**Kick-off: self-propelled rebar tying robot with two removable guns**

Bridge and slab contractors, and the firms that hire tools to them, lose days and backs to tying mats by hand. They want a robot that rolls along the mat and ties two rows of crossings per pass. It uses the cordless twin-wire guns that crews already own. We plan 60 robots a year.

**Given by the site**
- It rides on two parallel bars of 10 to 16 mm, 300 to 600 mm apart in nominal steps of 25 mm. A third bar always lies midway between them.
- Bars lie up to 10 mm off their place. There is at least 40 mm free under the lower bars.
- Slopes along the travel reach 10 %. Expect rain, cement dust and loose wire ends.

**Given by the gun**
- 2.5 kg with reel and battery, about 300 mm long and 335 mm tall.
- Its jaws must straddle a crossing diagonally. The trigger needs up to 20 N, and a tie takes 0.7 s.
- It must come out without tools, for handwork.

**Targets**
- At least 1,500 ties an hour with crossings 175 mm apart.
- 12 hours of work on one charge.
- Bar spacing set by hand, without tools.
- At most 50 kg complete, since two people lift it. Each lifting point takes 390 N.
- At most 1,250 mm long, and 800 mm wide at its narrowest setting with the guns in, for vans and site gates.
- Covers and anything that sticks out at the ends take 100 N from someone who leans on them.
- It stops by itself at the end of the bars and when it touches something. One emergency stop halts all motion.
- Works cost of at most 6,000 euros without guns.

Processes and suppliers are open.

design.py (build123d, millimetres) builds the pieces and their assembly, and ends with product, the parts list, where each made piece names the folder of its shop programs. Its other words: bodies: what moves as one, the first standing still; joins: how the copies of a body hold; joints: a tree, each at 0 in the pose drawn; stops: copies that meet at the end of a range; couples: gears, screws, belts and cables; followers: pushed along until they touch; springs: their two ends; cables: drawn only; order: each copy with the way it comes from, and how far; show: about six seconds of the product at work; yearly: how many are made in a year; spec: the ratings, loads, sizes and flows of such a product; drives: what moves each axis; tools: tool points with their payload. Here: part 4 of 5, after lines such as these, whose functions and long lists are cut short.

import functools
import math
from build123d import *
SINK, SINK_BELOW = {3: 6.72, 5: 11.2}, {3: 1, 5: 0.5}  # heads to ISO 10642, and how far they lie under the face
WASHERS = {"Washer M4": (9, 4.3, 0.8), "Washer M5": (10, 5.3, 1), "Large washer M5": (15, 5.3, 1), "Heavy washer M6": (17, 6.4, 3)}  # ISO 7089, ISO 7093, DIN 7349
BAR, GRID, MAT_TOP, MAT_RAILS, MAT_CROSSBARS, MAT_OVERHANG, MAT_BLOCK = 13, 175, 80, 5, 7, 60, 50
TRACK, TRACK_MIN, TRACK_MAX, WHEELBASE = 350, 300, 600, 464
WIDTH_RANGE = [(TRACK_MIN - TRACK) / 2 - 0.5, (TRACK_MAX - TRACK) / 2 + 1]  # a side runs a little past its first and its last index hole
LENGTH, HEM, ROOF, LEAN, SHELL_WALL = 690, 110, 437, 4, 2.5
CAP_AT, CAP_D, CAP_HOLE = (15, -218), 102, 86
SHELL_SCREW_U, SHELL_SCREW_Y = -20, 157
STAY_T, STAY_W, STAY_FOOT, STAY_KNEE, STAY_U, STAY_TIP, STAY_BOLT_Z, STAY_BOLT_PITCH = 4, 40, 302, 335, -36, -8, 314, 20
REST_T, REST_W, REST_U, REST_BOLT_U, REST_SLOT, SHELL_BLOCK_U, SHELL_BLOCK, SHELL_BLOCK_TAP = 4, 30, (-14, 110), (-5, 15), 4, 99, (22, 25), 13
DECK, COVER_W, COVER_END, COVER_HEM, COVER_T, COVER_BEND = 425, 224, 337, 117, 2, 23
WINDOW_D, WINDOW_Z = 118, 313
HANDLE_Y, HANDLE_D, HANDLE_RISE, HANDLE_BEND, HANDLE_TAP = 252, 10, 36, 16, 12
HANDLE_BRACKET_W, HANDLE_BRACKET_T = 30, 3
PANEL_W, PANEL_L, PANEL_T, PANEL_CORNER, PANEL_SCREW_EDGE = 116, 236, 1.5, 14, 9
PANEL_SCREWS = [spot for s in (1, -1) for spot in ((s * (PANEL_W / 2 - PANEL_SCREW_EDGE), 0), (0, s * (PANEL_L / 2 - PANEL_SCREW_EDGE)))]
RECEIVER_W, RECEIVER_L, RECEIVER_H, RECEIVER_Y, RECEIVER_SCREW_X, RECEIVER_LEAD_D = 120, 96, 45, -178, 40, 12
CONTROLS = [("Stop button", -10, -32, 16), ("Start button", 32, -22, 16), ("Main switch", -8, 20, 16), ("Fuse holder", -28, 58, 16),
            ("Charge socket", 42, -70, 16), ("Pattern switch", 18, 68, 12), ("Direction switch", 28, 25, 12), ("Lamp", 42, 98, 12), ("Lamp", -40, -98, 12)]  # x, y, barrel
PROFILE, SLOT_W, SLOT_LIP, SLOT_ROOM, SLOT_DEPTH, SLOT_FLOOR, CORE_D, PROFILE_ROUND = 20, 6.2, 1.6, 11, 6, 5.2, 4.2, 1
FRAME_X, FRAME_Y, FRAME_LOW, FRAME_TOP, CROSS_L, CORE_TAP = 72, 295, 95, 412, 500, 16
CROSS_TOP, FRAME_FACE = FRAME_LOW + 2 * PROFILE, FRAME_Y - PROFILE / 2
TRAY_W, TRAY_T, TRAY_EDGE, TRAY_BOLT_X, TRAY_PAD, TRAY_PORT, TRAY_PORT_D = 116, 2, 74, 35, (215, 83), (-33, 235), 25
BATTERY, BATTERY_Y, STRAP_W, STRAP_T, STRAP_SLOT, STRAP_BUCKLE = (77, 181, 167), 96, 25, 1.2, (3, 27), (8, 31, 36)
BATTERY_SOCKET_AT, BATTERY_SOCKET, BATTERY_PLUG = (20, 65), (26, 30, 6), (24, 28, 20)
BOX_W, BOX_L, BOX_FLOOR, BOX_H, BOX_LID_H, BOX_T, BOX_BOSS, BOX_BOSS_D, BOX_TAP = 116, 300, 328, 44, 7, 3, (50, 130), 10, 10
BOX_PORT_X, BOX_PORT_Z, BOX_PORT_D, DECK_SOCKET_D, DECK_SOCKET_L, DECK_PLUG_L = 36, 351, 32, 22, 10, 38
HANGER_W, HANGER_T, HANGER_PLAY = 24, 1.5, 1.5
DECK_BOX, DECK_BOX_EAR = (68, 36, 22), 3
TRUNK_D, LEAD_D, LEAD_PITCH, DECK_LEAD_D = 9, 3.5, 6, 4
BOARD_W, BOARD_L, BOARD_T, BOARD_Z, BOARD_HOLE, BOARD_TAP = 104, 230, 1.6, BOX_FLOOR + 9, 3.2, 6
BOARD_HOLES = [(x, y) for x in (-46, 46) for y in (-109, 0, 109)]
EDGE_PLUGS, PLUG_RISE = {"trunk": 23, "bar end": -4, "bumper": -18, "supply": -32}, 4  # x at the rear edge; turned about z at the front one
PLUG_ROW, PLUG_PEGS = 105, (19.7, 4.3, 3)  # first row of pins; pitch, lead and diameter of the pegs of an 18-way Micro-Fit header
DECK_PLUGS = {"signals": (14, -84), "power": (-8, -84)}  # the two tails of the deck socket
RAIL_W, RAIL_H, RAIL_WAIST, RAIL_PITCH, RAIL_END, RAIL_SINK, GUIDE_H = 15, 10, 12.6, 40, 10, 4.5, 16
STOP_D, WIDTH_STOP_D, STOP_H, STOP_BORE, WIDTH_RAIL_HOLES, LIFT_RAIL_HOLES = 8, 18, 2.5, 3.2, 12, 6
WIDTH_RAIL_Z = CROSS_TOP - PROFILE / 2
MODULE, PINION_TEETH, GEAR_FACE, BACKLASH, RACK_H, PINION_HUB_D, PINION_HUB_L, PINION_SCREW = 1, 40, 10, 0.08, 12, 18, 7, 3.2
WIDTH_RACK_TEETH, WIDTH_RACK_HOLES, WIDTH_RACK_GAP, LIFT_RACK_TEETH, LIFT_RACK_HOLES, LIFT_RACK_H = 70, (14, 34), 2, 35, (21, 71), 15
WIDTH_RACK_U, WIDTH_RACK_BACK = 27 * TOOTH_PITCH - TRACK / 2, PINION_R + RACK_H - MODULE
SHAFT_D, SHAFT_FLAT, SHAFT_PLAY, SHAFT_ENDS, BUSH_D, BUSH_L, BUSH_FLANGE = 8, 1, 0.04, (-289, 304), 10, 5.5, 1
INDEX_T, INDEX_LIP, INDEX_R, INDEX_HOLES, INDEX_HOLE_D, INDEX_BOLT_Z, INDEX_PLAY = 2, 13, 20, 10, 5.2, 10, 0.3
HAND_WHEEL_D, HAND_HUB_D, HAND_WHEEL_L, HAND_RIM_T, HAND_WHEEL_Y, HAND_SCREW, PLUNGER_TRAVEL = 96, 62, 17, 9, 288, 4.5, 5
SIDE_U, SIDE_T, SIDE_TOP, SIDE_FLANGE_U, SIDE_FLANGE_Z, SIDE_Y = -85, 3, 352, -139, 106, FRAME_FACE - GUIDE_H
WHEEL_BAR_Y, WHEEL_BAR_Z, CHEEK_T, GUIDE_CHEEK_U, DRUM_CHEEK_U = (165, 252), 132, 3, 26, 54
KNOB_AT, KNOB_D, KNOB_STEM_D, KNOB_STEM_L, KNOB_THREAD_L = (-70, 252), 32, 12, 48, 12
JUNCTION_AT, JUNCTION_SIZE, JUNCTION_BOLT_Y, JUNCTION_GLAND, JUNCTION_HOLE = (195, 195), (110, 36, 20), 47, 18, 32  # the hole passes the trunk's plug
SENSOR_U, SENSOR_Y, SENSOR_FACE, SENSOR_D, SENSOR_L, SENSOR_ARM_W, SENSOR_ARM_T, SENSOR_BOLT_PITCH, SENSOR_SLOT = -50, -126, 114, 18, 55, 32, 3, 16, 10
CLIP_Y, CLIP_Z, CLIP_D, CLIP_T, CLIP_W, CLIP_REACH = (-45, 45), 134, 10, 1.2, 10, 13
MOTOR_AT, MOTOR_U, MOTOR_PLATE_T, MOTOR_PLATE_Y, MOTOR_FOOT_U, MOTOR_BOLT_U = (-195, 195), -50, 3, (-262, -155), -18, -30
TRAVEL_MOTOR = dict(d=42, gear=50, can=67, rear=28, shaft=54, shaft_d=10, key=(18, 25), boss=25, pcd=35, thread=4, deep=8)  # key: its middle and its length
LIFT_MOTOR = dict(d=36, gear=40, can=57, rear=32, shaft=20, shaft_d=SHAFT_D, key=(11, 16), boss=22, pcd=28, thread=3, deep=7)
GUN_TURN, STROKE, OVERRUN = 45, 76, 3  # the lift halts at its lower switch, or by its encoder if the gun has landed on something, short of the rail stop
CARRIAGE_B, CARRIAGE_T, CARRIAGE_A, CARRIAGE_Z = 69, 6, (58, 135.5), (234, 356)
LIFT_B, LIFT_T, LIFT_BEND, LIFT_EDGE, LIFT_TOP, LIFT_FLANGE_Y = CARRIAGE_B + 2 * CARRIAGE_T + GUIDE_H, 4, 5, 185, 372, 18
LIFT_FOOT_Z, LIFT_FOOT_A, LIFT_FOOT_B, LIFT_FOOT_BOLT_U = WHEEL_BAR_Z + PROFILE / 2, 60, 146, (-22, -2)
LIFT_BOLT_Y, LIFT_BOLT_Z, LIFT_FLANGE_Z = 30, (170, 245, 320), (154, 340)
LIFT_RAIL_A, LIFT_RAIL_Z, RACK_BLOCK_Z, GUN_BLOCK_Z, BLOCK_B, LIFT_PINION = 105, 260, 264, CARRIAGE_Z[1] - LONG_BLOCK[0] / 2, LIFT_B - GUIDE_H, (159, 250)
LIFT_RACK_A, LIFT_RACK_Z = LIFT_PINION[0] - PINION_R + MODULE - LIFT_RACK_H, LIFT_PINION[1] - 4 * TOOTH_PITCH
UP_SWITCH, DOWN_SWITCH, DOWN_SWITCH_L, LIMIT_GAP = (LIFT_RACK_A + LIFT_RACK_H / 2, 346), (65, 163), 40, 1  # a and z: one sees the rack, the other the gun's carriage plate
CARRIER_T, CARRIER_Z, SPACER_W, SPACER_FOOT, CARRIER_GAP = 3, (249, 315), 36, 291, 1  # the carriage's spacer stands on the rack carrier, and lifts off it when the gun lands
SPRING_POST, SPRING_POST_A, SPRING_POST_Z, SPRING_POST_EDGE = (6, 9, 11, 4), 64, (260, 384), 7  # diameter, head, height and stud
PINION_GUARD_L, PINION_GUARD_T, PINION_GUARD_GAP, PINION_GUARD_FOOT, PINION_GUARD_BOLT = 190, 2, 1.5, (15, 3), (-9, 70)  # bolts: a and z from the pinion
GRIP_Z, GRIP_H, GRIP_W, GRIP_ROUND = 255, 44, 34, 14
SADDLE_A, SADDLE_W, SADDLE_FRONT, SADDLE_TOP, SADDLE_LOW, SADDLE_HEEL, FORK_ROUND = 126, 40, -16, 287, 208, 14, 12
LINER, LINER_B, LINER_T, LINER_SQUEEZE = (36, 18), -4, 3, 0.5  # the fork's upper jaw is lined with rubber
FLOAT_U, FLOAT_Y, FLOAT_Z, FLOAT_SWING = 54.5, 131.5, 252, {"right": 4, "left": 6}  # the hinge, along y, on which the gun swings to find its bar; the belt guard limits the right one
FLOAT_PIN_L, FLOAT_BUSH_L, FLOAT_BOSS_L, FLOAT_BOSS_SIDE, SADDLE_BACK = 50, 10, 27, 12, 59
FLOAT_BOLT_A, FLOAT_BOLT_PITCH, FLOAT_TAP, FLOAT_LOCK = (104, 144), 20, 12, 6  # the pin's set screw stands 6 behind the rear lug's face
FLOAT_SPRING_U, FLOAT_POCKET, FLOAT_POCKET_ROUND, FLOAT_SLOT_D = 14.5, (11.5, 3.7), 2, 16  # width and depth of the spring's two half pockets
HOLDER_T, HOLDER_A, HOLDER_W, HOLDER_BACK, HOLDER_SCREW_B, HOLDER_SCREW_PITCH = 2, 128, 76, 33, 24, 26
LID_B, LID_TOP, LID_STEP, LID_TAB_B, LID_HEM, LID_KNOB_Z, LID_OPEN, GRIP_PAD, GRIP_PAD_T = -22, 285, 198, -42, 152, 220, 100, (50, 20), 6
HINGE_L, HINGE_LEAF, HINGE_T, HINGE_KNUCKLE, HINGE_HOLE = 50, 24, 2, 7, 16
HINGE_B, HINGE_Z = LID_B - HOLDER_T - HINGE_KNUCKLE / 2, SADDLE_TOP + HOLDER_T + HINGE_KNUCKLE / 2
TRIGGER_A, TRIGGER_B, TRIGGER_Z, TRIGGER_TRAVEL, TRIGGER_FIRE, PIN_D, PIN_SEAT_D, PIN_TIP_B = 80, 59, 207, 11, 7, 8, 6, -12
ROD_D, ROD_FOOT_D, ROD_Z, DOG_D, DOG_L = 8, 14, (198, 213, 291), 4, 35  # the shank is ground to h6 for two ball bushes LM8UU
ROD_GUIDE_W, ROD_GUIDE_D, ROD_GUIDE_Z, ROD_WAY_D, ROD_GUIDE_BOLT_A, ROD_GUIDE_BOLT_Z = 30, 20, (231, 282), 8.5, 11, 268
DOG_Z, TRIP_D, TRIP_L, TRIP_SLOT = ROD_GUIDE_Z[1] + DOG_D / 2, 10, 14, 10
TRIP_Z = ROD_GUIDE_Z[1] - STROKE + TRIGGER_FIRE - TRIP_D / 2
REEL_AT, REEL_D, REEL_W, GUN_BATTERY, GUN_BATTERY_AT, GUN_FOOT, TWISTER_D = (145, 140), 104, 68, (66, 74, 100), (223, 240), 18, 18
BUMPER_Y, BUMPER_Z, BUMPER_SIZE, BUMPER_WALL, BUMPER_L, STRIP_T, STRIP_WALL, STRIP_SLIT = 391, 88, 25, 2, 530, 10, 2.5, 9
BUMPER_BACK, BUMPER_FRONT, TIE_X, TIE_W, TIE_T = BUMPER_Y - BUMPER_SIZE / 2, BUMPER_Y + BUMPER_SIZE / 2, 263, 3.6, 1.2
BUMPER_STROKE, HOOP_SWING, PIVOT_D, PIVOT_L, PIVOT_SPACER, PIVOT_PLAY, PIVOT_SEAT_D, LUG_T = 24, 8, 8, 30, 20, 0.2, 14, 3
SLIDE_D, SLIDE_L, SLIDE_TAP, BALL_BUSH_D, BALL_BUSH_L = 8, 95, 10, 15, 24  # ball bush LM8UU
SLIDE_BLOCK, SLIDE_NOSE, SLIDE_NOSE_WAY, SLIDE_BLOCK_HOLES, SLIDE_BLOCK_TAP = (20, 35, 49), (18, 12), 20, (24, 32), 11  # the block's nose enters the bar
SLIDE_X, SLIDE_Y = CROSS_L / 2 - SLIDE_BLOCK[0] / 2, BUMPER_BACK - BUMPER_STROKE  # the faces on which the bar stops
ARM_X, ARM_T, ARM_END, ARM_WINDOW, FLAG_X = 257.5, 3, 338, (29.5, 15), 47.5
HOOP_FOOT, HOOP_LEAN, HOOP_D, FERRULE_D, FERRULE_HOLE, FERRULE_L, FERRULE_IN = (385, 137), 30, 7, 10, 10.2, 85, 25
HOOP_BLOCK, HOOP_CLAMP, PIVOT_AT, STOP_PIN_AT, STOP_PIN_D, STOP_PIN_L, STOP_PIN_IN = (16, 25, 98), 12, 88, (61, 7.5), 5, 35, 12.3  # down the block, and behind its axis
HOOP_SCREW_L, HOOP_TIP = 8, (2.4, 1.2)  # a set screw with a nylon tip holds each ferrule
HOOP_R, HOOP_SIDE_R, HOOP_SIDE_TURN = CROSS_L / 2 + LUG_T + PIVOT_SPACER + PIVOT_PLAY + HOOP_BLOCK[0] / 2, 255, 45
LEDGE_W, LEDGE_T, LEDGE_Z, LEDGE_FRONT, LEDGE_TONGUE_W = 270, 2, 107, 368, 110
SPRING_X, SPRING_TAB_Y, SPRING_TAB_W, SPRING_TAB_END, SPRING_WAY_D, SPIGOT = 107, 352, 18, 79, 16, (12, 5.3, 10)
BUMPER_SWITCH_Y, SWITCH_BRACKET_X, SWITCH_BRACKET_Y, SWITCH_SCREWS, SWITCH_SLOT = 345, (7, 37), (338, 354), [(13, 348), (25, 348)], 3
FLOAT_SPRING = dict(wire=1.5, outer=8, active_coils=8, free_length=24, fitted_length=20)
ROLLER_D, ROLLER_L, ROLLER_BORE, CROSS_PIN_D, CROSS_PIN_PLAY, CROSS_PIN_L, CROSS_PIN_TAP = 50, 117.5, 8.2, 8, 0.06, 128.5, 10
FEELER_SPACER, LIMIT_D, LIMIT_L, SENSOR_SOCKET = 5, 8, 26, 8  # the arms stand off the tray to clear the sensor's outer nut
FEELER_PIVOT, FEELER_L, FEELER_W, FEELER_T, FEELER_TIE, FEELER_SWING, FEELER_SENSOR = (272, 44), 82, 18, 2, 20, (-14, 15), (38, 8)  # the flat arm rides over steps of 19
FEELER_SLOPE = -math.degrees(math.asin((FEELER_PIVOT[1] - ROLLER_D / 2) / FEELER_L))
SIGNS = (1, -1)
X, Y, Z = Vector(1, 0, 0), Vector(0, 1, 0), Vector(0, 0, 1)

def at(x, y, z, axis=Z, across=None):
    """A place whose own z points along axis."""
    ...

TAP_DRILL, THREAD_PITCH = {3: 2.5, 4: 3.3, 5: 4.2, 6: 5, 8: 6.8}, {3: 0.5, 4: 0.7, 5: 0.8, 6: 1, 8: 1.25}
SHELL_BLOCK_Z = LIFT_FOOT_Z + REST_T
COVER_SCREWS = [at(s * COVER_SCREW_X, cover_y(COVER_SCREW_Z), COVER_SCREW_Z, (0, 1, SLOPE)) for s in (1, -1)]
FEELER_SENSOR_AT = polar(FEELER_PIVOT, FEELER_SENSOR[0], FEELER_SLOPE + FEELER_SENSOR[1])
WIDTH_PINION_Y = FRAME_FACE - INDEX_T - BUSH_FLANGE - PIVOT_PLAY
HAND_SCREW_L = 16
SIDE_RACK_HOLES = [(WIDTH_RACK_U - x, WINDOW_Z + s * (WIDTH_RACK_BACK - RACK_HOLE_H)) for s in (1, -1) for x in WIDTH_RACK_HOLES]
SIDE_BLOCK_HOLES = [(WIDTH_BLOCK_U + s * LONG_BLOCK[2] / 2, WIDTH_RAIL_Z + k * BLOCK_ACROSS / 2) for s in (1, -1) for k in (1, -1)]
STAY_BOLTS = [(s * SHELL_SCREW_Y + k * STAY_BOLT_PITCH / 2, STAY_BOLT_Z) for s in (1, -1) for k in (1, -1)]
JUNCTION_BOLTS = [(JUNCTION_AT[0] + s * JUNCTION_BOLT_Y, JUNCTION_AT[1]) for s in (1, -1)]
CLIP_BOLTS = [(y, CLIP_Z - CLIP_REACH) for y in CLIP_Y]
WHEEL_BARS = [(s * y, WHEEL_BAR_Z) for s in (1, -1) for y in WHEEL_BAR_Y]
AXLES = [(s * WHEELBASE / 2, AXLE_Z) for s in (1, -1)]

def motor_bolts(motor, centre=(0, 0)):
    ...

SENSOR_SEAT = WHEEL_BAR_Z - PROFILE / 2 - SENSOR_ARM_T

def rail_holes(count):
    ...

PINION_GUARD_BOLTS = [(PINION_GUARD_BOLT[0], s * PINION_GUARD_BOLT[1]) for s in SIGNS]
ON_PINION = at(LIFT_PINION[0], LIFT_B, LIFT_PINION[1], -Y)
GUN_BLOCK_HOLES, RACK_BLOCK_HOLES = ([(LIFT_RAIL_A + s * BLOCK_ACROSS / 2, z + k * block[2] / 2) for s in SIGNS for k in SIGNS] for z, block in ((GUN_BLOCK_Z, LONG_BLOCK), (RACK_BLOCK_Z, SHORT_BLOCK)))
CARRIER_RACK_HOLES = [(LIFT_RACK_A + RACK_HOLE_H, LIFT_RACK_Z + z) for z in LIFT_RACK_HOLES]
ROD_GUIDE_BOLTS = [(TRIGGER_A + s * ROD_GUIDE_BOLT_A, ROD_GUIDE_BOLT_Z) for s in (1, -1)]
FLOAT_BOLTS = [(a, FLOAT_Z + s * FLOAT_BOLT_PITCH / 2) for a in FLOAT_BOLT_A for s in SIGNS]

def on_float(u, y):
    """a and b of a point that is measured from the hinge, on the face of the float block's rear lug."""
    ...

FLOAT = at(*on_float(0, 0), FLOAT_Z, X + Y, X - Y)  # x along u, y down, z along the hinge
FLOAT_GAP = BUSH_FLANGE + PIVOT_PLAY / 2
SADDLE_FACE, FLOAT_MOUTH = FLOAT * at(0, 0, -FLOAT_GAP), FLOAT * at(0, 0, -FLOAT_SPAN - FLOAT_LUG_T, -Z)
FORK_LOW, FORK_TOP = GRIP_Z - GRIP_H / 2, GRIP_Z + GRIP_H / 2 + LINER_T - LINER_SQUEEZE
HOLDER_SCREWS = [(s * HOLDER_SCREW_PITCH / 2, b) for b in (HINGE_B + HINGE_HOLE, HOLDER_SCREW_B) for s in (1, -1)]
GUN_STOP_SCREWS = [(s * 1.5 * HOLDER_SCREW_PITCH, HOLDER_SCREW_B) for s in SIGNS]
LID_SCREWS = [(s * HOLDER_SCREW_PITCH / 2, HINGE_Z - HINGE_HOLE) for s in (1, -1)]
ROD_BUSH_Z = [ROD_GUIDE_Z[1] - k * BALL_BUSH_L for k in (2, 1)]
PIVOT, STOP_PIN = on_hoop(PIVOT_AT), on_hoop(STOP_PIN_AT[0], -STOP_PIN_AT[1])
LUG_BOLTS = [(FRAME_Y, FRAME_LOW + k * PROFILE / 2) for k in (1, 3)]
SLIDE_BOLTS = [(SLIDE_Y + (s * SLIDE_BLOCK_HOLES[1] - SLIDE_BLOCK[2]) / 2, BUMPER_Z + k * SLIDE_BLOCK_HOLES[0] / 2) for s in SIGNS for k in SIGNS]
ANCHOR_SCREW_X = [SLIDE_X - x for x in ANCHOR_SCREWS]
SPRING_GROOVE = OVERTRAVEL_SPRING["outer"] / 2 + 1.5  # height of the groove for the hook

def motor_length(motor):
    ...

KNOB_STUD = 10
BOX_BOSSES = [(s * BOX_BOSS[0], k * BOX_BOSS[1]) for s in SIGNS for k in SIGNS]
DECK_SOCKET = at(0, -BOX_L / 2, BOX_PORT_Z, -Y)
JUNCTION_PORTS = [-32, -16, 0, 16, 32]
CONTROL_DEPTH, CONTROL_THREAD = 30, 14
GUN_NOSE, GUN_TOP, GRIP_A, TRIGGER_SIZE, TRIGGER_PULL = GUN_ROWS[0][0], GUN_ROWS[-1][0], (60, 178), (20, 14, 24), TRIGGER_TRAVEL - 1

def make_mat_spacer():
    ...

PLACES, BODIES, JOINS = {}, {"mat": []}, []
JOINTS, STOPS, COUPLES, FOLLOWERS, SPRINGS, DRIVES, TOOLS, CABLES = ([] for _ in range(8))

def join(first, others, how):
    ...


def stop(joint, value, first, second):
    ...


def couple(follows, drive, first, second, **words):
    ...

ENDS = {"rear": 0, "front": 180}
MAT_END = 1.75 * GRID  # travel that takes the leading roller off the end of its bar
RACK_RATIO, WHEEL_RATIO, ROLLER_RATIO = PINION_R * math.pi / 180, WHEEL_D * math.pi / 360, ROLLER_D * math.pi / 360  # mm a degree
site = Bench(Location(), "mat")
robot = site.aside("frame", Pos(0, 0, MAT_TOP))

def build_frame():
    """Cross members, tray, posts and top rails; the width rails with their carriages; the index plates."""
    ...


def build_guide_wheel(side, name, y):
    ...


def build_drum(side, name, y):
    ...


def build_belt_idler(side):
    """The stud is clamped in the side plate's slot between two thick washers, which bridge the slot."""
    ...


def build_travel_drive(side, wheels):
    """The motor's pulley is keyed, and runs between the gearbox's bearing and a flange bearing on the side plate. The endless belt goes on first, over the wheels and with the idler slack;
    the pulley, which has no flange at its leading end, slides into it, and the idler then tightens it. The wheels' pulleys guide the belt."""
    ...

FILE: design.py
def build_holder(lift, name, yoke, swing):
    """The saddle swings on a pin along the bar, which the float block holds at both ends. A spring centres it: a jaw that meets a bar off its pitch swings the gun over it."""
    hinge, group = lift.on(frame=FLOAT), lift.aside(name)
    holder = group.on(frame=Pos(SADDLE_A, 0, 0))
    saddle, = holder.put("Grip saddle", Location())
    for seat in (SADDLE_FACE, SADDLE_FACE * at(0, 0, -FLOAT_BOSS_L, -Z)):
        join(saddle, group.put("Float bush", seat), "press")
    join(saddle, holder.put("Grip liner", Pos(0, LINER_B, FORK_TOP - LINER_T), way=-Y), "glue")
    holder.put("Holder top", Pos(0, 0, SADDLE_TOP))
    holder.put("Gun stop", *(Pos(*spot, SADDLE_TOP) for spot in GUN_STOP_SCREWS), way=-Z, travel=15)
    holder.put("Cap screw M4x10", *(Pos(*spot, SADDLE_TOP + HOLDER_T) for spot in HOLDER_SCREWS[2:] + GUN_STOP_SCREWS))
    ends = [(FLOAT_SPRING_U, s * FLOAT_SPRING["fitted_length"] / 2, -FLOAT_GAP / 2) for s in SIGNS]
    spring, = group.on(lift.body, FLOAT).put("Float spring", at(*ends[1], Y), way=Z)
    hinge.fit(name, group, X, 80)
    lift.put("Float pin", FLOAT_MOUTH, travel=60)
    lift.put("Set screw M4x6", Pos(*on_float(0, FLOAT_LOCK), FLOAT_Z + PIVOT_D / 2 + 6))
    hinge.joint(name, "hinge", name, (0, 0, 0), Z, range=[-swing, swing])
    for s in SIGNS:
        stop(name, s * swing, saddle, yoke)
    SPRINGS.append({"copy": spring, "from": [lift.body, hinge.point(*ends[0])], "to": [name, hinge.point(*ends[1])], "window": True})


def build_lift(side, hand):
    """The lift plate with its rail and motor. The rack only lifts the carriage, which follows it down by its weight and a light spring:
    a gun that lands on something stays there, while the rack runs on."""
    name, riding, pinion_name, slider = f"{hand} lift", f"{hand} overtravel", f"{hand} lift pinion", f"{hand} trigger pin"
    fixed = side.aside(frame=Rot(0, 0, GUN_TURN))
    driven, lift = fixed.on(name), fixed.on(riding)
    fixed.put("Lift plate", Location())
    rail = fixed.on(frame=at(LIFT_RAIL_A, LIFT_B, LIFT_RAIL_Z, -Y, Z))
    rail.put("Lift rail", Location())
    lowest, *inner, highest = rail_holes(LIFT_RAIL_HOLES)
    rail.put("Cap screw M3x10", *(Pos(x, 0, RAIL_H - RAIL_SINK) for x in inner))
    lower, = rail.on(name).put("Lift carriage", Pos(RACK_BLOCK_Z - LIFT_RAIL_Z, 0, 0), way=X, travel=140)
    upper, = rail.on(riding).put("Gun carriage", Pos(GUN_BLOCK_Z - LIFT_RAIL_Z, 0, 0), way=X, travel=140)
    buffers = rail.put("Rail stop", *(Pos(x, 0, RAIL_H) for x in (lowest, highest)))
    rail.put("Cap screw M3x16", *(Pos(x, 0, RAIL_H + STOP_H) for x in (lowest, highest)))
    axis = fixed.on(frame=at(LIFT_PINION[0], LIFT_B + LIFT_T, LIFT_PINION[1], -Y, Z))
    motor, shaft = axis.copy("Lift motor", Rot(0, 0, 180)), axis.on(pinion_name).copy("Lift motor shaft")
    axis.step([motor, shaft], -Z)
    axis.put("Button screw M3x10", *(Pos(*spot, LIFT_T) for spot in motor_bolts(LIFT_MOTOR)))
    seat = at(0, 0, LIFT_MOTOR["shaft"] - PIVOT_PLAY, -Z)
    axis.on(pinion_name).put("Lift key", Location(), path=[axis.way(X * 3), axis.way(Z * 30)])
    pinion, = axis.on(pinion_name).put("Pinion", seat, way=Z)
    axis.on(pinion_name).put("Set screw M4x5", seat * PINION_SET_SCREW)
    trip, = fixed.put("Trigger stop", at(TRIGGER_A, LIFT_B, TRIP_Z, -Y))
    fixed.put("Button screw M5x12", at(TRIGGER_A, LIFT_B + LIFT_T, TRIP_Z, Y))

    on_blocks = at(0, BLOCK_B, 0, -Y)
    posts = [at(SPRING_POST_A, BLOCK_B, z, Y) for z in SPRING_POST_Z]
    group = driven.aside()
    carrier, = group.put("Rack carrier", on_blocks)
    bar, = group.put("Lift rack", at(LIFT_RACK_A, BLOCK_B + GEAR_FACE / 2, LIFT_RACK_Z, X, Z), way=Y)
    group.put("Button screw M4x12", *(on_blocks * Pos(*spot, CARRIER_T) for spot in CARRIER_RACK_HOLES))
    group.put("Spring post", posts[0])
    driven.fit(f"{hand} rack carrier", group, -Y, 40)
    driven.put("Button screw M3x6", *(on_blocks * Pos(*spot, CARRIER_T) for spot in RACK_BLOCK_HOLES))
    guard = fixed.on(frame=ON_PINION)
    guard.put("Pinion guard", Location())
    guard.screws("Button screw M4x14", "Washer M4", *(Pos(*spot, PINION_GUARD_FOOT[1]) for spot in PINION_GUARD_BOLTS))
    guard.put("Lock nut M4", *(at(*spot, -LIFT_T, -Z) for spot in PINION_GUARD_BOLTS), travel=15)

    group = lift.aside()
    spacer, = group.put("Carriage spacer", on_blocks)
    group.put("Spring post", posts[1])
    lift.fit(f"{hand} carriage spacer", group, -Y, 40)
    carriage = lift.aside()
    plate, = carriage.put("Carriage plate", at(0, CARRIAGE_B, 0, -Y))
    yoke, = carriage.put("Float block" if hand == "right" else "Wide float block", Location(), way=-Y)
    carriage.put("Countersunk screw M5x16", *(at(a, CARRIAGE_B + CARRIAGE_T - SINK_BELOW[5], z, Y) for a, z in FLOAT_BOLTS))
    lift.fit(f"{hand} carriage", carriage, -Y, 40)
    lift.put("Countersunk screw M3x14", *(at(a, CARRIAGE_B + SINK_BELOW[3], z, -Y) for a, z in GUN_BLOCK_HOLES))
    hooks = [(SPRING_POST_A, BLOCK_B + SPRING_GROOVE, z + s * SPRING_POST[0] / 2) for s, z in zip(SIGNS, SPRING_POST_Z)]
    pull, = driven.put("Overtravel spring", Pos(*hooks[0]), way=-X, travel=25)

    trigger = lift.aside(frame=Pos(TRIGGER_A, 0, 0))
    rod, = trigger.on(slider).put("Trigger rod", Pos(0, TRIGGER_B, 0))
    pin, = trigger.on(slider).put("Trigger pin", at(0, TRIGGER_B - ROD_FOOT_D / 2, TRIGGER_Z, -Y))
    spring, = trigger.put("Trigger spring", Pos(0, TRIGGER_B, ROD_Z[1]), travel=90)
    group = trigger.aside()
    guide, = group.put("Trigger guide", Location())
    for z in ROD_BUSH_Z:
        join(guide, group.put("Ball bush", Pos(0, TRIGGER_B, z), travel=60), "glue")
    trigger.fit(f"{hand} trigger guide", group, Z, 70)
    dog, = trigger.on(slider).put("Trigger dog", at(0, TRIGGER_B - ROD_D / 2, DOG_Z, Y))
    join(rod, [pin, dog], "press")
    lift.fit(f"{hand} trigger slider", trigger, -Y, 40)
    lift.put("Button screw M4x25", *(at(a, CARRIAGE_B - ROD_GUIDE_D, z, -Y) for a, z in ROD_GUIDE_BOLTS))
    build_holder(lift, f"{hand} holder", yoke, FLOAT_SWING[hand])

    side.fit(name, fixed, X, 260)
    side.bolt("Button screw M5x16", "Lock nut M5", LIFT_T + SIDE_T, *(at(SIDE_U + LIFT_T, LIFT_BOLT_Y, z, X) for z in LIFT_BOLT_Z))
    side.screws("Button screw M5x10", "Washer M5", *(at(u, WHEEL_BAR_Y[0], LIFT_FOOT_Z + LIFT_T) for u in LIFT_FOOT_BOLT_U), travel=20)
    back = side.on(frame=Rot(0, 0, GUN_TURN))
    back.put("Limit switch", at(UP_SWITCH[0], UP_SWITCH_B, UP_SWITCH[1], Y))
    back.put("Carriage switch", at(DOWN_SWITCH[0], DOWN_SWITCH_B, DOWN_SWITCH[1], Y), travel=30)
    back.put("Thin nut M8", *(at(a, LIFT_B + LIFT_T, z, Y) for a, z in (UP_SWITCH, DOWN_SWITCH)), travel=30)

    fixed.joint(name, "slide", name, (LIFT_RAIL_A, LIFT_B - RAIL_H, LIFT_RAIL_Z), Z, range=[-STROKE - OVERRUN, 0])
    driven.joint(riding, "slide", riding, (LIFT_RAIL_A, LIFT_B - RAIL_H, GUN_BLOCK_Z), Z, range=[0, STROKE + OVERRUN], after={name: -STROKE - OVERRUN})
    fixed.joint(pinion_name, "hinge", pinion_name, (LIFT_PINION[0], LIFT_B, LIFT_PINION[1]), Y)
    lift.joint(slider, "slide", slider, (TRIGGER_A, TRIGGER_B, ROD_GUIDE_BOLT_Z), Z, range=[0, TRIGGER_TRAVEL])
    stop(name, -STROKE - OVERRUN, lower, buffers[0])
    stop(name, 0, upper, buffers[1])
    stop(riding, 0, spacer, carrier)
    stop(riding, STROKE + OVERRUN, upper, buffers[1])
    stop(slider, 0, dog, guide)
    stop(slider, TRIGGER_TRAVEL, dog, plate)
    couple(pinion_name, name, pinion, bar, ratio=1 / RACK_RATIO)
    FOLLOWERS.append({"joint": slider, "between": [dog, trip], "toward": -1})
    SPRINGS.append({"copy": spring, "from": [slider, lift.point(TRIGGER_A, TRIGGER_B, ROD_Z[1])], "to": [riding, lift.point(TRIGGER_A, TRIGGER_B, ROD_GUIDE_Z[0])]})
    SPRINGS.append({"copy": pull, "from": [name, lift.point(*hooks[0])], "to": [riding, lift.point(*hooks[1])]})
    DRIVES.append({"joint": name, "by": [motor, shaft], "rated": 75, "peak": 150, "speed": 230, "brake": True})


def build_side(name, turn, hand):
    guides = name == "guide side"
    side = robot.aside(name, Rot(0, 0, turn) * Pos(TRACK / 2, 0, 0))
    cheek_u = GUIDE_CHEEK_U if guides else DRUM_CHEEK_U
    sensor_bolts, rest_bolts = [SENSOR_U + s * SENSOR_BOLT_PITCH / 2 for s in SIGNS], [(u, s * WHEEL_BAR_Y[1]) for u in REST_BOLT_U for s in SIGNS]
    plate, = side.put("Side plate", Location())
    side.put("Short wheel bar" if guides else "Long wheel bar", *(at(SIDE_U, *spot, X) for spot in WHEEL_BARS))
    side.put("Button screw M5x16", *(at(SIDE_U - SIDE_T, *spot, -X) for spot in WHEEL_BARS))
    side.slot_nuts(5, X, 130, *(Pos(u, WHEEL_BAR_Y[0], LIFT_FOOT_Z) for u in LIFT_FOOT_BOLT_U), *(Pos(MOTOR_BOLT_U, -y, LIFT_FOOT_Z) for y in WHEEL_BAR_Y if guides),
                   *(at(u, -WHEEL_BAR_Y[0], SENSOR_SEAT + SENSOR_ARM_T, -Z) for u in sensor_bolts), *(Pos(*spot, LIFT_FOOT_Z) for spot in rest_bolts))
    side.put("Sensor bracket", Pos(SENSOR_U, 0, SENSOR_SEAT), way=-Z)
    side.put("Button screw M5x8", *(at(u, -WHEEL_BAR_Y[0], SENSOR_SEAT, -Z) for u in sensor_bolts))
    side.put("Crossing sensor", Pos(SENSOR_U, SENSOR_Y, SENSOR_FACE))
    side.put("Sensor nut", Pos(SENSOR_U, SENSOR_Y, SENSOR_SEAT + SENSOR_ARM_T), travel=70)
    side.put("Sensor nut", at(SENSOR_U, SENSOR_Y, SENSOR_SEAT, -Z), travel=15)
    side.put("Cable clip", *(at(SIDE_U, y, CLIP_Z, X, -Z) for y in CLIP_Y))
    side.bolt("Button screw M4x12", "Lock nut M4", 2 * CLIP_T + SIDE_T, *(at(SIDE_U + 2 * CLIP_T, *spot, X) for spot in CLIP_BOLTS))
    if guides:
        build_belt_idler(side)
    wheels = {}
    for end, (y, _) in zip(ENDS if guides else reversed(ENDS), AXLES):
        wheels[end] = build_guide_wheel(side, f"{end} guide wheel", y) if guides else build_drum(side, f"{end} drum", y)
    side.put("Button screw M6x16", *(at(SIDE_U - SIDE_T, *spot, -X) for spot in AXLES))
    if guides:
        build_travel_drive(side, wheels)
    side.put("Wheel cheek", *(at(cheek_u + CHEEK_T / 2, 0, 0, X * s, Y * s) for s in SIGNS))
    side.put("Button screw M5x16", *(at(cheek_u + CHEEK_T, *spot, X) for spot in WHEEL_BARS))
    side.put("Button screw M6x16", *(at(cheek_u + CHEEK_T, *spot, X) for spot in AXLES))
    side.put("Shell rest", *(Pos(0, s * WHEEL_BAR_Y[1], LIFT_FOOT_Z) for s in SIGNS))
    side.screws("Button screw M5x10", "Washer M5", *(Pos(*spot, SHELL_BLOCK_Z) for spot in rest_bolts))
    side.put("Junction box", at(SIDE_U, *JUNCTION_AT, X))
    side.bolt("Button screw M4x14", "Lock nut M4", 4 + SIDE_T, *(at(SIDE_U + 4, *spot, X) for spot in JUNCTION_BOLTS))
    for s in SIGNS:
        stay, = side.put("Shell stay", Pos(0, s * SHELL_SCREW_Y, 0), way=X)
        join(stay, side.put("Clinch nut M5", at(SHELL_SCREW_U, s * SHELL_SCREW_Y, ROOF - SHELL_WALL - STAY_T, -Z), travel=10), "press")
    side.bolt("Button screw M4x14", "Lock nut M4", STAY_T + SIDE_T, *(at(SIDE_U + STAY_T, *spot, X) for spot in STAY_BOLTS))
    build_lift(side, hand)
    side.put("Knob stem", at(SIDE_U, *KNOB_AT, X))
    side.put("Button screw M6x16", at(SIDE_U - SIDE_T, *KNOB_AT, -X))
    side.put("Ball knob", at(SIDE_U + KNOB_STEM_L, *KNOB_AT, X))
    up = -1 if guides else 1  # the guide side's racks run over the pinions, the drum side's under them
    for s in SIGNS:
        spots = [(u, z) for u, z in SIDE_RACK_HOLES if (z - WINDOW_Z) * up < 0]
        side.put("Rack spacer", *(at(u, s * SIDE_Y, z, Y * s) for u, z in spots))
        bar, = side.put("Width rack", at(WIDTH_RACK_U, s * (SIDE_Y + WIDTH_RACK_GAP + GEAR_FACE / 2), WINDOW_Z - up * WIDTH_RACK_BACK, Z * up, -X), way=Y * s)
        side.put("Button screw M4x14", *(at(u, s * (SIDE_Y - SIDE_T), z, Y * -s) for u, z in spots))
        if s == -up:
            couple(f"{hand} width", "hand wheel", bar, "Pinion-3", ratio=RACK_RATIO)
    outward = X if guides else -X
    robot.fit(name, side, outward, 420)
    placed = robot.on(name, Rot(0, 0, turn) * Pos(TRACK / 2, 0, 0))
    for s in SIGNS:
        placed.put("Button screw M3x6", *(at(u, s * (SIDE_Y - SIDE_T), z, Y * -s) for u, z in SIDE_BLOCK_HOLES), path=[placed.way(v) for v in (Y * -s * 250, X * -45, Z * 340)])
    # the guide side stays on its bar; the frame moves away from it, and the drum side as far again
    robot.on(name if guides else "frame").joint(f"{hand} width", "slide", "frame" if guides else name, (0, FRAME_FACE - RAIL_H, WIDTH_RAIL_Z), -X, range=WIDTH_RANGE)
    stop(f"{hand} width", WIDTH_RANGE[0], plate, "Side buffer-1" if guides else "Side buffer-3")


def build_width_drive():
    wheel = robot.on("hand wheel", at(0, 0, WINDOW_Z, Y))
    seats = [at(0, 0, s * WIDTH_PINION_Y, Z * -s, -X) for s in SIGNS]
    for seat in seats:
        wheel.put("Pinion", seat)
    wheel.put("Width shaft", Location(), travel=620)
    for seat in seats:
        wheel.put("Set screw M4x6", seat * PINION_SET_SCREW, travel=10)
    wheel.put("Hand wheel", Pos(0, 0, HAND_WHEEL_Y))
    wheel.put("Set screw M5x16", at(SHAFT_D / 2 - SHAFT_FLAT + HAND_SCREW_L, 0, HAND_WHEEL_Y + HAND_SCREW, X))


def build_index_plunger():
    wheel = robot.on("hand wheel", at(0, 0, WINDOW_Z, Y))
    seat = Pos(-INDEX_R, 0, HAND_WHEEL_Y + HAND_WHEEL_L)
    pin = wheel.on("index plunger").copy("Plunger pin", seat)
    wheel.step([wheel.copy("Plunger body", seat), pin])
    robot.joint("hand wheel", "hinge", "hand wheel", (0, FRAME_FACE, WINDOW_Z), Y, range=[v / RACK_RATIO for v in WIDTH_RANGE], after={"index plunger": PLUNGER_TRAVEL}, holds_by=[pin, "Index plate-1"])
    wheel.joint("index plunger", "slide", "index plunger", seat.position, Z, range=[0, PLUNGER_TRAVEL])


def build_feeler(end, name):
    """A roller on two arms rides on the middle bar, and drops away from its sensor at the bar's end."""
    arm, rolling = f"{name} bar-end arm", f"{name} bar-end roller"
    for s in SIGNS:
        join("Battery tray-1", end.put("Plain bush", at(s * TRAY_W / 2, *FEELER_PIVOT, X * s)), "press")
    swing = end.on(arm, Pos(0, *FEELER_PIVOT) * Rot(FEELER_SLOPE, 0, 0))
    _, tie, _ = swing.put("Cross pin", *(at(0, s, 0, X) for s in (0, FEELER_TIE, FEELER_L)), travel=140)
    roller, = swing.on(rolling).put("Feeler roller", at(-ROLLER_L / 2, FEELER_L, 0, X), travel=140)
    end.put("Limit switch", at(TRAY_W / 2 + FEELER_SPACER, *FEELER_SENSOR_AT, -X), way=X, travel=50)
    end.put("Thin nut M8", at(TRAY_W / 2, *FEELER_SENSOR_AT, X))
    end.put("Thin nut M8", at(TRAY_W / 2 - TRAY_T, *FEELER_SENSOR_AT, -X), travel=40)
    for s in SIGNS:
        swing.put("Feeler spacer", at(s * (CROSS_PIN_L / 2 - FEELER_SPACER), 0, 0, X * s), at(s * (CROSS_PIN_L / 2 - FEELER_SPACER), FEELER_L, 0, X * s), travel=15)
        swing.put("Feeler arm", at(s * (CROSS_PIN_L + FEELER_T) / 2, 0, 0, X * s))
        swing.put("Button screw M4x10", *(at(s * (CROSS_PIN_L / 2 + FEELER_T), y, 0, X * s) for y in (0, FEELER_TIE, FEELER_L)), travel=15)
    # no catch holds the arm: the roller lies on the bar by its weight, and drops where the bar ends
    end.joint(arm, "hinge", arm, (0, *FEELER_PIVOT), X, range=list(FEELER_SWING), holds_by=[roller, "Rebar mat-1"], after={"travel": round(end.way(Y)[1] * MAT_END)})
    swing.joint(rolling, "hinge", rolling, (0, FEELER_L, 0), X)
    for angle in FEELER_SWING:
        stop(arm, angle, tie, "Battery tray-1")

def build_bumper(end, name):
    """The bar slides straight back against two springs, and takes its flag from before the switch; the hoop tips back and draws the bar with it.
    One shaft guides it, in two ball bushes; the other only lies in a slot, so the two cannot bind each other."""
    body, tipping = f"{name} bumper", f"{name} hoop"
    fixed = end.aside()
    ledge, = fixed.put("Bumper ledge", Location())
    join(ledge, fixed.put("Clinch nut M4", *(place * at(0, 0, -COVER_T - LEDGE_T, -Z) for place in COVER_SCREWS), travel=10), "press")
    tabs = [at(s * SPRING_X, SPRING_TAB_Y, BUMPER_Z, Y) for s in SIGNS]
    fixed.put("Spring spigot", *tabs)
    fixed.bolt("Cap screw M5x20", "Lock nut M5", SPIGOT[2] + LEDGE_T, *(tab * Pos(0, 0, SPIGOT[2]) for tab in tabs))
    fixed.put("Switch bracket", Location(), way=-Z)
    fixed.bolt("Button screw M4x10", "Lock nut M4", 2 * LEDGE_T, *(Pos(*spot, LEDGE_Z) for spot in SWITCH_SCREWS))
    fixed.put("Bumper switch", at(FLAG_X - ARM_T / 2 - LIMIT_GAP, BUMPER_SWITCH_Y, BUMPER_Z, -X), way=X, travel=50)
    fixed.put("Thin nut M8", at(SWITCH_BRACKET_X[1], BUMPER_SWITCH_Y, BUMPER_Z, X))
    fixed.put("Thin nut M8", at(SWITCH_BRACKET_X[1] - LEDGE_T, BUMPER_SWITCH_Y, BUMPER_Z, -X))
    end.fit(f"{name} ledge", fixed, Y, 70)
    end.screws("Button screw M5x8", "Washer M5", *(Pos(s * TRAY_BOLT_X, FRAME_Y, CROSS_TOP + LEDGE_T) for s in SIGNS))
    springs = end.put("Bumper spring", *tabs)
    for s, hand in zip(SIGNS, ("first", "second")):
        group, face = end.aside(), s * (CROSS_L / 2 + LUG_T)
        lug, = group.put("Bumper lug", at(s * (CROSS_L + LUG_T) / 2, 0, 0, X))
        guide = group.on(frame=at(s * SLIDE_X, SLIDE_Y, BUMPER_Z, Y))
        if s > 0:
            housing, = guide.put("Slide block", Location(), way=-X)
            for seat in (Pos(0, 0, SLIDE_NOSE[1] - BALL_BUSH_L), at(0, 0, BALL_BUSH_L - SLIDE_BLOCK[2], -Z)):
                join(housing, guide.put("Ball bush", seat), "glue")
            group.put("Button screw M4x12", *(at(face, *spot, X) for spot in SLIDE_BOLTS))
        else:
            guide.put("Slide guide", Location(), way=X)
            group.put("Button screw M4x30", *(at(face, *spot, -X) for spot in SLIDE_BOLTS[:2]))
            group.screws("Lock nut M4", "Washer M4", *(at(SLIDE_BLOCK[0] - CROSS_L / 2, *spot, X) for spot in SLIDE_BOLTS[:2]))
        end.fit(f"{name} {hand} lug", group, X * s, 60)
        end.put("Button screw M5x16", *(at(face, *spot, X * s) for spot in LUG_BOLTS))

    bumper, inside = end.aside(body), BUMPER_FRONT - BUMPER_WALL
    bar, = bumper.put("Bumper bar", Pos(0, BUMPER_Y, BUMPER_Z))
    arms = bumper.put("Bumper arm", *(at(x, 0, 0, X) for x in (ARM_X, -ARM_X, FLAG_X)), way=-Y)
    join(bar, arms, "weld")
    bumper.put("Shaft anchor", at(SLIDE_X, inside, BUMPER_Z, Y), way=X, travel=70)
    bumper.put("Button screw M4x10", *(at(x, BUMPER_FRONT, BUMPER_Z, Y) for x in ANCHOR_SCREW_X))
    bumper.put("Slide shaft", *(at(s * SLIDE_X, inside, BUMPER_Z, Y) for s in SIGNS), way=-Y)
    bumper.put("Button screw M4x10", *(at(s * SLIDE_X, BUMPER_FRONT, BUMPER_Z, Y) for s in SIGNS))
    join(bar, bumper.put("Bumper strip", Pos(0, BUMPER_FRONT, BUMPER_Z), way=Y), "glue")
    for s in SIGNS:
        join(bar, bumper.put("Tube plug", at(s * BUMPER_L / 2, BUMPER_Y, BUMPER_Z, X * s, Z * -s)), "press")
    join(bar, bumper.put("Cable tie", *(Pos(s * TIE_X, BUMPER_FRONT, BUMPER_Z) for s in SIGNS), in_place="tied"), "tie")
    end.fit(body, bumper, Y, 120)

    leaning = end.on(tipping, Pos(0, *HOOP_FOOT) * Rot(-HOOP_LEAN, 0, 0))
    for s, hand in zip(SIGNS, ("first", "second")):
        group, face = end.aside(tipping), s * (CROSS_L / 2 + LUG_T)
        block, = group.put("Hoop block", Pos(s * HOOP_R, *HOOP_FOOT) * Rot(-HOOP_LEAN, 0, 90 - s * 90))
        pin, = group.put("Stop pin", at(s * (HOOP_R - HOOP_BLOCK[0] / 2 + STOP_PIN_IN), *STOP_PIN, X * -s))
        join(pin, [block], "press")
        end.fit(f"{name} {hand} hoop block", group, X * s, 60)
        end.put("Pivot spacer", at(face, *PIVOT, X * s), way=-Z)
        end.put("Pivot screw", at(face, *PIVOT, X * s), travel=60)
        end.put("Lock nut M6", at(s * CROSS_L / 2, *PIVOT, X * -s))
    hoop = leaning.aside()
    rod, = hoop.put("Hoop", Pos(0, 0, -FERRULE_IN))
    join(rod, hoop.put("Hoop ferrule", *(Pos(s * HOOP_R, 0, -FERRULE_IN) for s in SIGNS), way=-Z, travel=100), "crimp")
    leaning.fit(tipping, hoop, Z, 40)
    leaning.put("Hoop screw", *(at(s * HOOP_R, -FERRULE_D / 2 - HOOP_SCREW_L, -HOOP_CLAMP, -Y) for s in SIGNS))

    end.joint(tipping, "hinge", tipping, (0, *PIVOT), X, range=[0, HOOP_SWING])
    end.joint(body, "slide", body, (SLIDE_X, SLIDE_Y, BUMPER_Z), -Y, range=[0, BUMPER_STROKE])
    for angle in (0, HOOP_SWING):
        stop(tipping, angle, pin, lug)
    stop(body, 0, arms[1], pin)
    stop(body, BUMPER_STROKE, bar, housing)
    FOLLOWERS.append({"joint": body, "between": [arms[1], pin], "toward": -1})
    SPRINGS.extend({"copy": spring, "from": ["frame", end.point(s * SPRING_X, SPRING_TAB_Y, BUMPER_Z)], "to": [body, end.point(s * SPRING_X, inside, BUMPER_Z)]} for s, spring in zip(SIGNS, springs))


def build_batteries():
    """At the widest track each battery is unplugged, unstrapped and lifted out through the gap between deck and shell."""
    for turn in ENDS.values():
        bay = robot.on(frame=Rot(0, 0, turn) * Pos(0, BATTERY_Y, FRAME_LOW))
        battery = bay.copy("Battery")
        bay.step([battery, bay.copy("Battery plug", Pos(*BATTERY_SOCKET_AT, BATTERY[2] + BATTERY_SOCKET[2]))], travel=340)
        strap, = bay.put("Battery strap", Location(), in_place="threaded")
        join(strap, [battery, "Battery tray-1"], "tie")


def build_controls():
    """The board lies in a sealed box. The deck is wired on the bench, and joins it by one plug."""
    corners = [(s, k) for s in SIGNS for k in SIGNS]
    box = robot.aside()
    case, = box.put("Control box", Location())
    for k in SIGNS:
        for piece, s in (("Trunk entry", k), ("Lead entry", -k)):
            join(case, box.put(piece, at(s * BOX_PORT_X, k * BOX_L / 2, BOX_PORT_Z, Y * k)), "snap")
    box.put("Deck socket", DECK_SOCKET)
    box.put("Controller board", Pos(0, 0, BOARD_Z), travel=90)
    box.put("Patch screw M3x6", *(Pos(*hole, BOARD_Z + BOARD_T) for hole in BOARD_HOLES), travel=90)
    box.put("Control box lid", Pos(0, 0, BOX_FLOOR + BOX_H))
    box.put("Patch screw M4x14", *(Pos(*spot, BOX_FLOOR + BOX_H + BOX_LID_H) for spot in BOX_BOSSES))
    box.put("Box hanger", *(Pos(0, k * BOX_BOSS[1], 0) for k in SIGNS), way=-Z, travel=100)
    box.put("Patch screw M4x10", *(at(*spot, BOX_FLOOR - HANGER_T, -Z) for spot in BOX_BOSSES))
    robot.fit("control box", box, Z, 100)
    robot.screws("Button screw M5x8", "Washer M5", *(Pos(s * FRAME_X, k * BOX_BOSS[1], FRAME_TOP + HANGER_T) for s, k in corners))
    robot.put("Deck plug", DECK_SOCKET)
    robot.screws("Deck standoff", "Large washer M5", *(Pos(s * FRAME_X, 0, FRAME_TOP) for s in SIGNS))

    deck, under = robot.aside(), DECK - COVER_T
    deck.put("Centre cover", Location())
    deck.put("Switch panel", Pos(0, 0, DECK))
    deck.bolt("Button screw M3x10", "Lock nut M3", PANEL_T + COVER_T, *(Pos(*spot, DECK + PANEL_T) for spot in PANEL_SCREWS))
    for piece, x, y, barrel in CONTROLS:
        seat = DECK + PANEL_T
        if piece == "Stop button":
            deck.put("Stop collar", Pos(x, y, seat))
            seat += STOP_COLLAR[2]
        deck.put(piece, Pos(x, y, seat))
        deck.put(f"Thin nut M{barrel}", at(x, y, under, -Z))
    deck.put("Receiver", Pos(0, RECEIVER_Y, DECK))
    deck.put("Deck box", Pos(0, RECEIVER_Y, under), way=-Z)
    deck.put("Patch screw M4x12", *(at(s * RECEIVER_SCREW_X, RECEIVER_Y, under - DECK_BOX_EAR, -Z) for s in SIGNS))
    deck.put("Large washer M5", *(Pos(s * FRAME_X, k * HANDLE_Y, DECK) for s, k in corners))
    deck.put("Handle", *(Pos(0, k * HANDLE_Y, DECK + WASHERS["Large washer M5"][2]) for k in SIGNS))
    deck.put("Handle bracket", *(at(0, k * HANDLE_Y, 0, Z, X * s) for s, k in corners), way=-Z)
    deck.put("Button screw M5x16", *(at(s * FRAME_X, k * HANDLE_Y, under - HANDLE_BRACKET_T, -Z) for s, k in corners))
    robot.fit("deck", deck, Z, 340)
    for s in SIGNS:
        robot.put("Button screw M5x8", *(at(s * (FRAME_X + PROFILE / 2 + HANDLE_BRACKET_T), k * HANDLE_Y, FRAME_TOP - PROFILE / 2, X * s) for k in SIGNS), travel=20)
    robot.put("Button screw M5x8", *(Pos(s * FRAME_X, 0, DECK) for s in SIGNS))
    for turn in ENDS.values():
        robot.on(frame=Rot(0, 0, turn)).put("Button screw M4x8", *COVER_SCREWS)


def build_shell_and_gun(name, turn, hand):
    side = robot.on(name, Rot(0, 0, turn) * Pos(TRACK / 2, 0, 0))
    bonded = side.aside()
    shell, = bonded.put("Shell", Location())
    join(shell, bonded.put("Shell block", *(Pos(0, s * WHEEL_BAR_Y[1], 0) for s in SIGNS), way=-X), "glue")
    side.fit(f"{hand} shell", bonded, Z, 340)
    side.put("Patch screw M5x10", *(Pos(SHELL_SCREW_U, s * SHELL_SCREW_Y, ROOF) for s in SIGNS))
    side.screws("Patch screw M5x16", "Washer M5", *(at(SHELL_BLOCK_U, s * WHEEL_BAR_Y[1], LIFT_FOOT_Z, -Z) for s in SIGNS))
    join(shell, side.put("Shell cap", Pos(*CAP_AT, ROOF)), "snap")
    swing, twisting, firing, lid, screw = side.on(f"{hand} holder", Rot(0, 0, GUN_TURN)), f"{hand} twister", f"{hand} trigger", f"{hand} holder cover", f"{hand} holder knob"
    gun, twister, trigger = swing.copy("Gun body"), swing.on(twisting).copy("Gun twister"), swing.on(firing).copy("Gun trigger")
    swing.step([gun, twister, trigger, swing.copy("Gun case"), swing.copy("Gun jaws"), swing.copy("Gun battery", Pos(GUN_BATTERY_AT[0], 0, GUN_BATTERY_AT[1]))], path=[swing.way(Y * -50), swing.way(Vector(200, -200, 0))])
    cover = swing.aside(lid, Pos(SADDLE_A, 0, 0))
    plate, = cover.put("Holder cover", Location())
    pad, = cover.put("Grip pad", at(0, LID_B, GRIP_Z, Y))
    join(plate, [pad], "glue")
    knuckle = Pos(0, HINGE_B, HINGE_Z)
    cover.step([cover.on(swing.body).copy("Hinge fixed leaf", knuckle), cover.copy("Hinge moving leaf", knuckle * at(0, 0, 0, -Y, -X))], Z - Y)
    cover.bolt("Button screw M4x10", "Lock nut M4", HINGE_T + HOLDER_T, *(at(a, LID_B - HOLDER_T - HINGE_T, z, -Y) for a, z in LID_SCREWS))
    holder = swing.on(frame=Pos(SADDLE_A, 0, 0))
    holder.fit(lid, cover, -Y, 60)
    holder.put("Button screw M4x10", *(Pos(*spot, SADDLE_TOP + HOLDER_T + HINGE_T) for spot in HOLDER_SCREWS[:2]), travel=20)
    knob, = holder.on(screw).put("Holder knob", at(0, LID_B - HOLDER_T, LID_KNOB_Z, -Y))
    swing.joint(twisting, "hinge", twisting, (0, 0, GUN_NOSE), Z)
    swing.joint(firing, "slide", firing, (TRIGGER_A, 0, GRIP_Z - GRIP_H / 2), Z, range=[0, TRIGGER_PULL])
    out = 360 * round((KNOB_STUD + 1) / THREAD_PITCH[5])
    holder.joint(screw, "screw", screw, (0, LID_B, LID_KNOB_Z), -Y, pitch=THREAD_PITCH[5], range=[0, out], comes_out=True)
    holder.joint(lid, "hinge", lid, knuckle.position, -X, range=[0, LID_OPEN], after={screw: out}, holds_by=[knob, plate])
    FOLLOWERS.append({"joint": firing, "between": [trigger, gun.replace("Gun body", "Trigger pin")], "toward": -1})
    DRIVES.append({"joint": twisting, "by": [gun, twister], "rated": 1, "peak": 2, "speed": 3600})  # the gun works its own twister when its trigger is pulled; the rating is an estimate
    TOOLS.append({"on": gun, "at": swing.point(0, 0, GUN_NOSE - 2 * BAR), "payload_kg": 0})  # the payload is the gun of 2.5 kg, which is drawn and weighed with the lift


SIDES = {"guide side": (0, "right"), "drum side": (180, "left")}
WIDTH_RAIL_STOPS = rail_holes(WIDTH_RAIL_HOLES)[::WIDTH_RAIL_HOLES - 1]
WIDTH_RAIL_SCREWS = [s * x for s in SIGNS for x in rail_holes(WIDTH_RAIL_HOLES)[WIDTH_RAIL_HOLES // 2::2]]
PINION_SET_SCREW = at(-PINION_HUB_D / 2, 0, GEAR_FACE + PINION_SCREW, -X)
UP_SWITCH_B, DOWN_SWITCH_B, STOP_COLLAR = BLOCK_B + GEAR_FACE + LIMIT_GAP, CARRIAGE_B + CARRIAGE_T + LIMIT_GAP, (42, 16.4, 1.5)

spacers = site.put("Mat spacer", *(Pos(s * 1.5 * GRID, k * 2 * GRID, 0) for s in SIGNS for k in SIGNS))
join(*site.put("Rebar mat", Pos(0, 0, MAT_TOP)), spacers, "rests")
site.joint("travel", "slide", "guide side", (TRACK / 2, 0, MAT_TOP), Y, range=[-2 * GRID, 2 * GRID], lifts_off=True)
build_frame()
for end_name, end_turn in ENDS.items():
    build_feeler(robot.on(frame=Rot(0, 0, end_turn)), end_name)
for side_name, (side_turn, side_hand) in SIDES.items():
    build_side(side_name, side_turn, side_hand)
build_batteries()
build_width_drive()
for end_name, end_turn in ENDS.items():
    build_bumper(robot.on(frame=Rot(0, 0, end_turn)), end_name)
build_controls()
build_index_plunger()
for side_name, (side_turn, side_hand) in SIDES.items():
    build_shell_and_gun(side_name, side_turn, side_hand)
site.fit("robot", robot, Z, 150)


# ---------------------------------------------------------------- cables

def lead(d, *corners, finish="black rubber", bend=3.5):
    """A cable from corner to corner, each (bench, x, y, z); bend is the radius of its bends, in diameters."""
    spots = [Vector(bench.point(*spot)) for bench, *spot in corners]
    ways = [(b - a).normalized() for a, b in zip(spots, spots[1:])]
    through = []
    for (bench, *_), spot, before, after in zip(corners, spots, ways[:1] + ways, ways + ways[-1:]):
        reach = bend * d * math.tan(math.radians(before.get_angle(after)) / 2)
        for point, way in ((spot - before * reach, before), (spot + after * reach, after))[:1 + (reach > 0.01)]:
            through.append([bench.body, [round(v, 2) for v in point], [round(v, 4) for v in way]])
    CABLES.append({"d": d, "finish": finish, "through": through})


def via(bench, *spots):
    return [(bench, *spot) for spot in spots]


def into_box(end, x, z, plug):
    """Through a cable entry, which grips it, to a plug at the board's edge."""
    top = BOARD_Z + BOARD_T + PLUG_RISE
    return via(end, (x, BOX_L / 2 - 16, z), (plug, BOARD_L / 2, top), (plug, PLUG_ROW, top))


LOW_BORE, HIGH_BORE = BOX_PORT_Z - LEAD_PITCH / 2, BOX_PORT_Z + LEAD_PITCH / 2
TIGHT, DECK_LEAD_Z, LOOM_X, LOOM_Y = 3.1, 384, 56, (-260, -203)


def wire_side(name, turn):
    side, end = robot.on(name, Rot(0, 0, turn) * Pos(TRACK / 2, 0, 0)), robot.on(frame=Rot(0, 0, turn))
    lift, (y, z), socket = side.on(frame=Rot(0, 0, GUN_TURN)), JUNCTION_AT, SIDE_U + JUNCTION_SIZE[2] + 8
    port = lambda k, out: via(side, (socket + out, y + JUNCTION_PORTS[k], z), (socket, y + JUNCTION_PORTS[k], z))
    a, b, low = LIFT_PINION[0], LIFT_B + LIFT_T + motor_length(LIFT_MOTOR) - 8, LIFT_PINION[1] - LIFT_MOTOR["d"] / 2 - 5
    lead(6, *via(lift, (a, b, low), (a, b, z)), *via(side, (socket + 62, 272, z)), *port(4, 62))
    behind = lambda switch, rear, out: via(lift, (switch[0], rear + SENSOR_SOCKET, switch[1]), (switch[0], rear + SENSOR_SOCKET + out, switch[1]))
    lead(LEAD_D, *behind(UP_SWITCH, UP_SWITCH_B + LIMIT_L, 25), *via(side, (socket + 21, y, UP_SWITCH[1] - 50)), *port(2, 21))
    lead(LEAD_D, *behind(DOWN_SWITCH, DOWN_SWITCH_B + DOWN_SWITCH_L, 15), *via(side, (socket + 23, y + JUNCTION_PORTS[1], DOWN_SWITCH[1])), *port(1, 23))
    clip, over = SIDE_U + CLIP_T + CLIP_D / 2, LIFT_FOOT_Z + 16
    lead(4, *via(side, (SENSOR_U, SENSOR_Y, SENSOR_FACE + SENSOR_L + SENSOR_SOCKET), (SENSOR_U, SENSOR_Y, 195), (-60, -96, 195), (clip, -78, CLIP_Z - 3), (clip, 110, CLIP_Z - 3), (clip, 140, over),
                 (clip, y + JUNCTION_PORTS[3], over), (socket + 23, y + JUNCTION_PORTS[3], over)), *port(3, 23))
    if name == "guide side":
        u, top = MOTOR_U + motor_length(TRAVEL_MOTOR) - 8, MOTOR_AT[1] + TRAVEL_MOTOR["d"] / 2 + 5
        lead(6, *via(side, (u, MOTOR_AT[0], top), (u, MOTOR_AT[0], top + 26), (-66, -110, top + 26), (clip, -74, CLIP_Z + 2), (clip, 76, CLIP_Z + 2), (-32, 124, z)), *port(0, 27))
    # the trunk hangs in a loop behind the battery; the loop opens as the side moves out
    lead(TRUNK_D, *via(side, (SIDE_U - 8, y, z), (SIDE_U - 45, y, z)), *via(end, (30, y + 2, 112), (10, 258, 112), (10, 258, 250), (BOX_PORT_X, 215, 300), (BOX_PORT_X, 215, BOX_PORT_Z)),
         *into_box(end, BOX_PORT_X, BOX_PORT_Z, EDGE_PLUGS["trunk"]), bend=TIGHT)


def wire_end(turn):
    end, under, (y, z), (x, riser) = robot.on(frame=Rot(0, 0, turn)), FRAME_LOW - 12, FEELER_SENSOR_AT, TRAY_PORT
    lead(LEAD_D, *via(end, (TRAY_W / 2 + FEELER_SPACER - LIMIT_L - SENSOR_SOCKET, y, z), (8, y, z), (8, y, under), (x + 3, riser - 4, under), (x, riser - 4, LOW_BORE)), *into_box(end, x, LOW_BORE, EDGE_PLUGS["bar end"]))
    lead(LEAD_D, *via(end, (FLAG_X - ARM_T / 2 - LIMIT_GAP - LIMIT_L - SENSOR_SOCKET, BUMPER_SWITCH_Y, BUMPER_Z), (-15, BUMPER_SWITCH_Y, BUMPER_Z), (x - 2, y, under), (x - 2, riser + 3, under), (x, riser + 3, HIGH_BORE)),
         *into_box(end, x, HIGH_BORE, EDGE_PLUGS["bumper"]))
    plug_x, plug_y, z = BATTERY_SOCKET_AT[0], BATTERY_Y + BATTERY_SOCKET_AT[1] + BATTERY_PLUG[1] / 2, FRAME_LOW + BATTERY[2] + BATTERY_SOCKET[2] + BATTERY_PLUG[2] / 2
    for s, riser, bore, finish in ((-1, 195, LOW_BORE, "red plastic"), (1, 212, HIGH_BORE, "black rubber")):
        start = plug_x + s * LEAD_PITCH / 2
        lead(LEAD_D, *via(end, (start, plug_y, z), (start, riser, z), (x - LEAD_PITCH, riser, z), (x - LEAD_PITCH, riser, bore)),
             *into_box(end, x - LEAD_PITCH, bore, EDGE_PLUGS["supply"] - s * 2), finish=finish)


def wire_deck():
    under, rear, (far, near) = DECK - COVER_T - DECK_BOX[2], DECK + PANEL_T - CONTROL_DEPTH, LOOM_Y
    for k, (piece, x, y, _) in enumerate(sorted(CONTROLS, key=lambda control: control[1])):
        port = ((k - len(CONTROLS) // 2) * (LEAD_PITCH + 1), RECEIVER_Y)
        lead(DECK_LEAD_D, *via(robot, (x, y, rear + STOP_COLLAR[2] * (piece == "Stop button")), (x, y, DECK_LEAD_Z), (*port, DECK_LEAD_Z), (*port, under)), bend=TIGHT)
    # the loom lies in two turns, 690 long, so that the deck can be set down beside the frame before it is unplugged
    top, turns = under + DECK_BOX[2] / 2, [(LOOM_X, far), (LOOM_X, near), (-LOOM_X, near), (-LOOM_X, far)] * 2
    lead(TRUNK_D, *via(robot, (0, -BOX_L / 2 - DECK_SOCKET_L - DECK_PLUG_L, BOX_PORT_Z), (0, far, BOX_PORT_Z), *((*spot, BOX_PORT_Z + 14 + 5 * k) for k, spot in enumerate(turns)),
                       (0, far, top), (0, RECEIVER_Y - DECK_BOX[1] / 2, top)), bend=TIGHT)
    inside, over = BOX_T + 8 - BOX_L / 2, BOX_FLOOR + BOX_H - 6
    for s, (x, y) in zip(SIGNS, DECK_PLUGS.values()):
        lead(DECK_LEAD_D, *via(robot, (s * 4, inside, BOX_PORT_Z), (s * 4, inside + 15, BOX_PORT_Z), (x, y - 20, over), (x, y, over), (x, y, BOARD_Z + BOARD_T + PLUG_RISE)), bend=TIGHT)


for side_name, (side_turn, _) in SIDES.items():
    wire_side(side_name, side_turn)
    wire_end(side_turn)
wire_deck()


def copies(piece, shape):
    return [place * shape for place in PLACES[piece]]


if __name__ == "__main__":
    assembly = Compound(children=[
        *copies("Mat spacer", make_mat_spacer()),  # Mat spacer
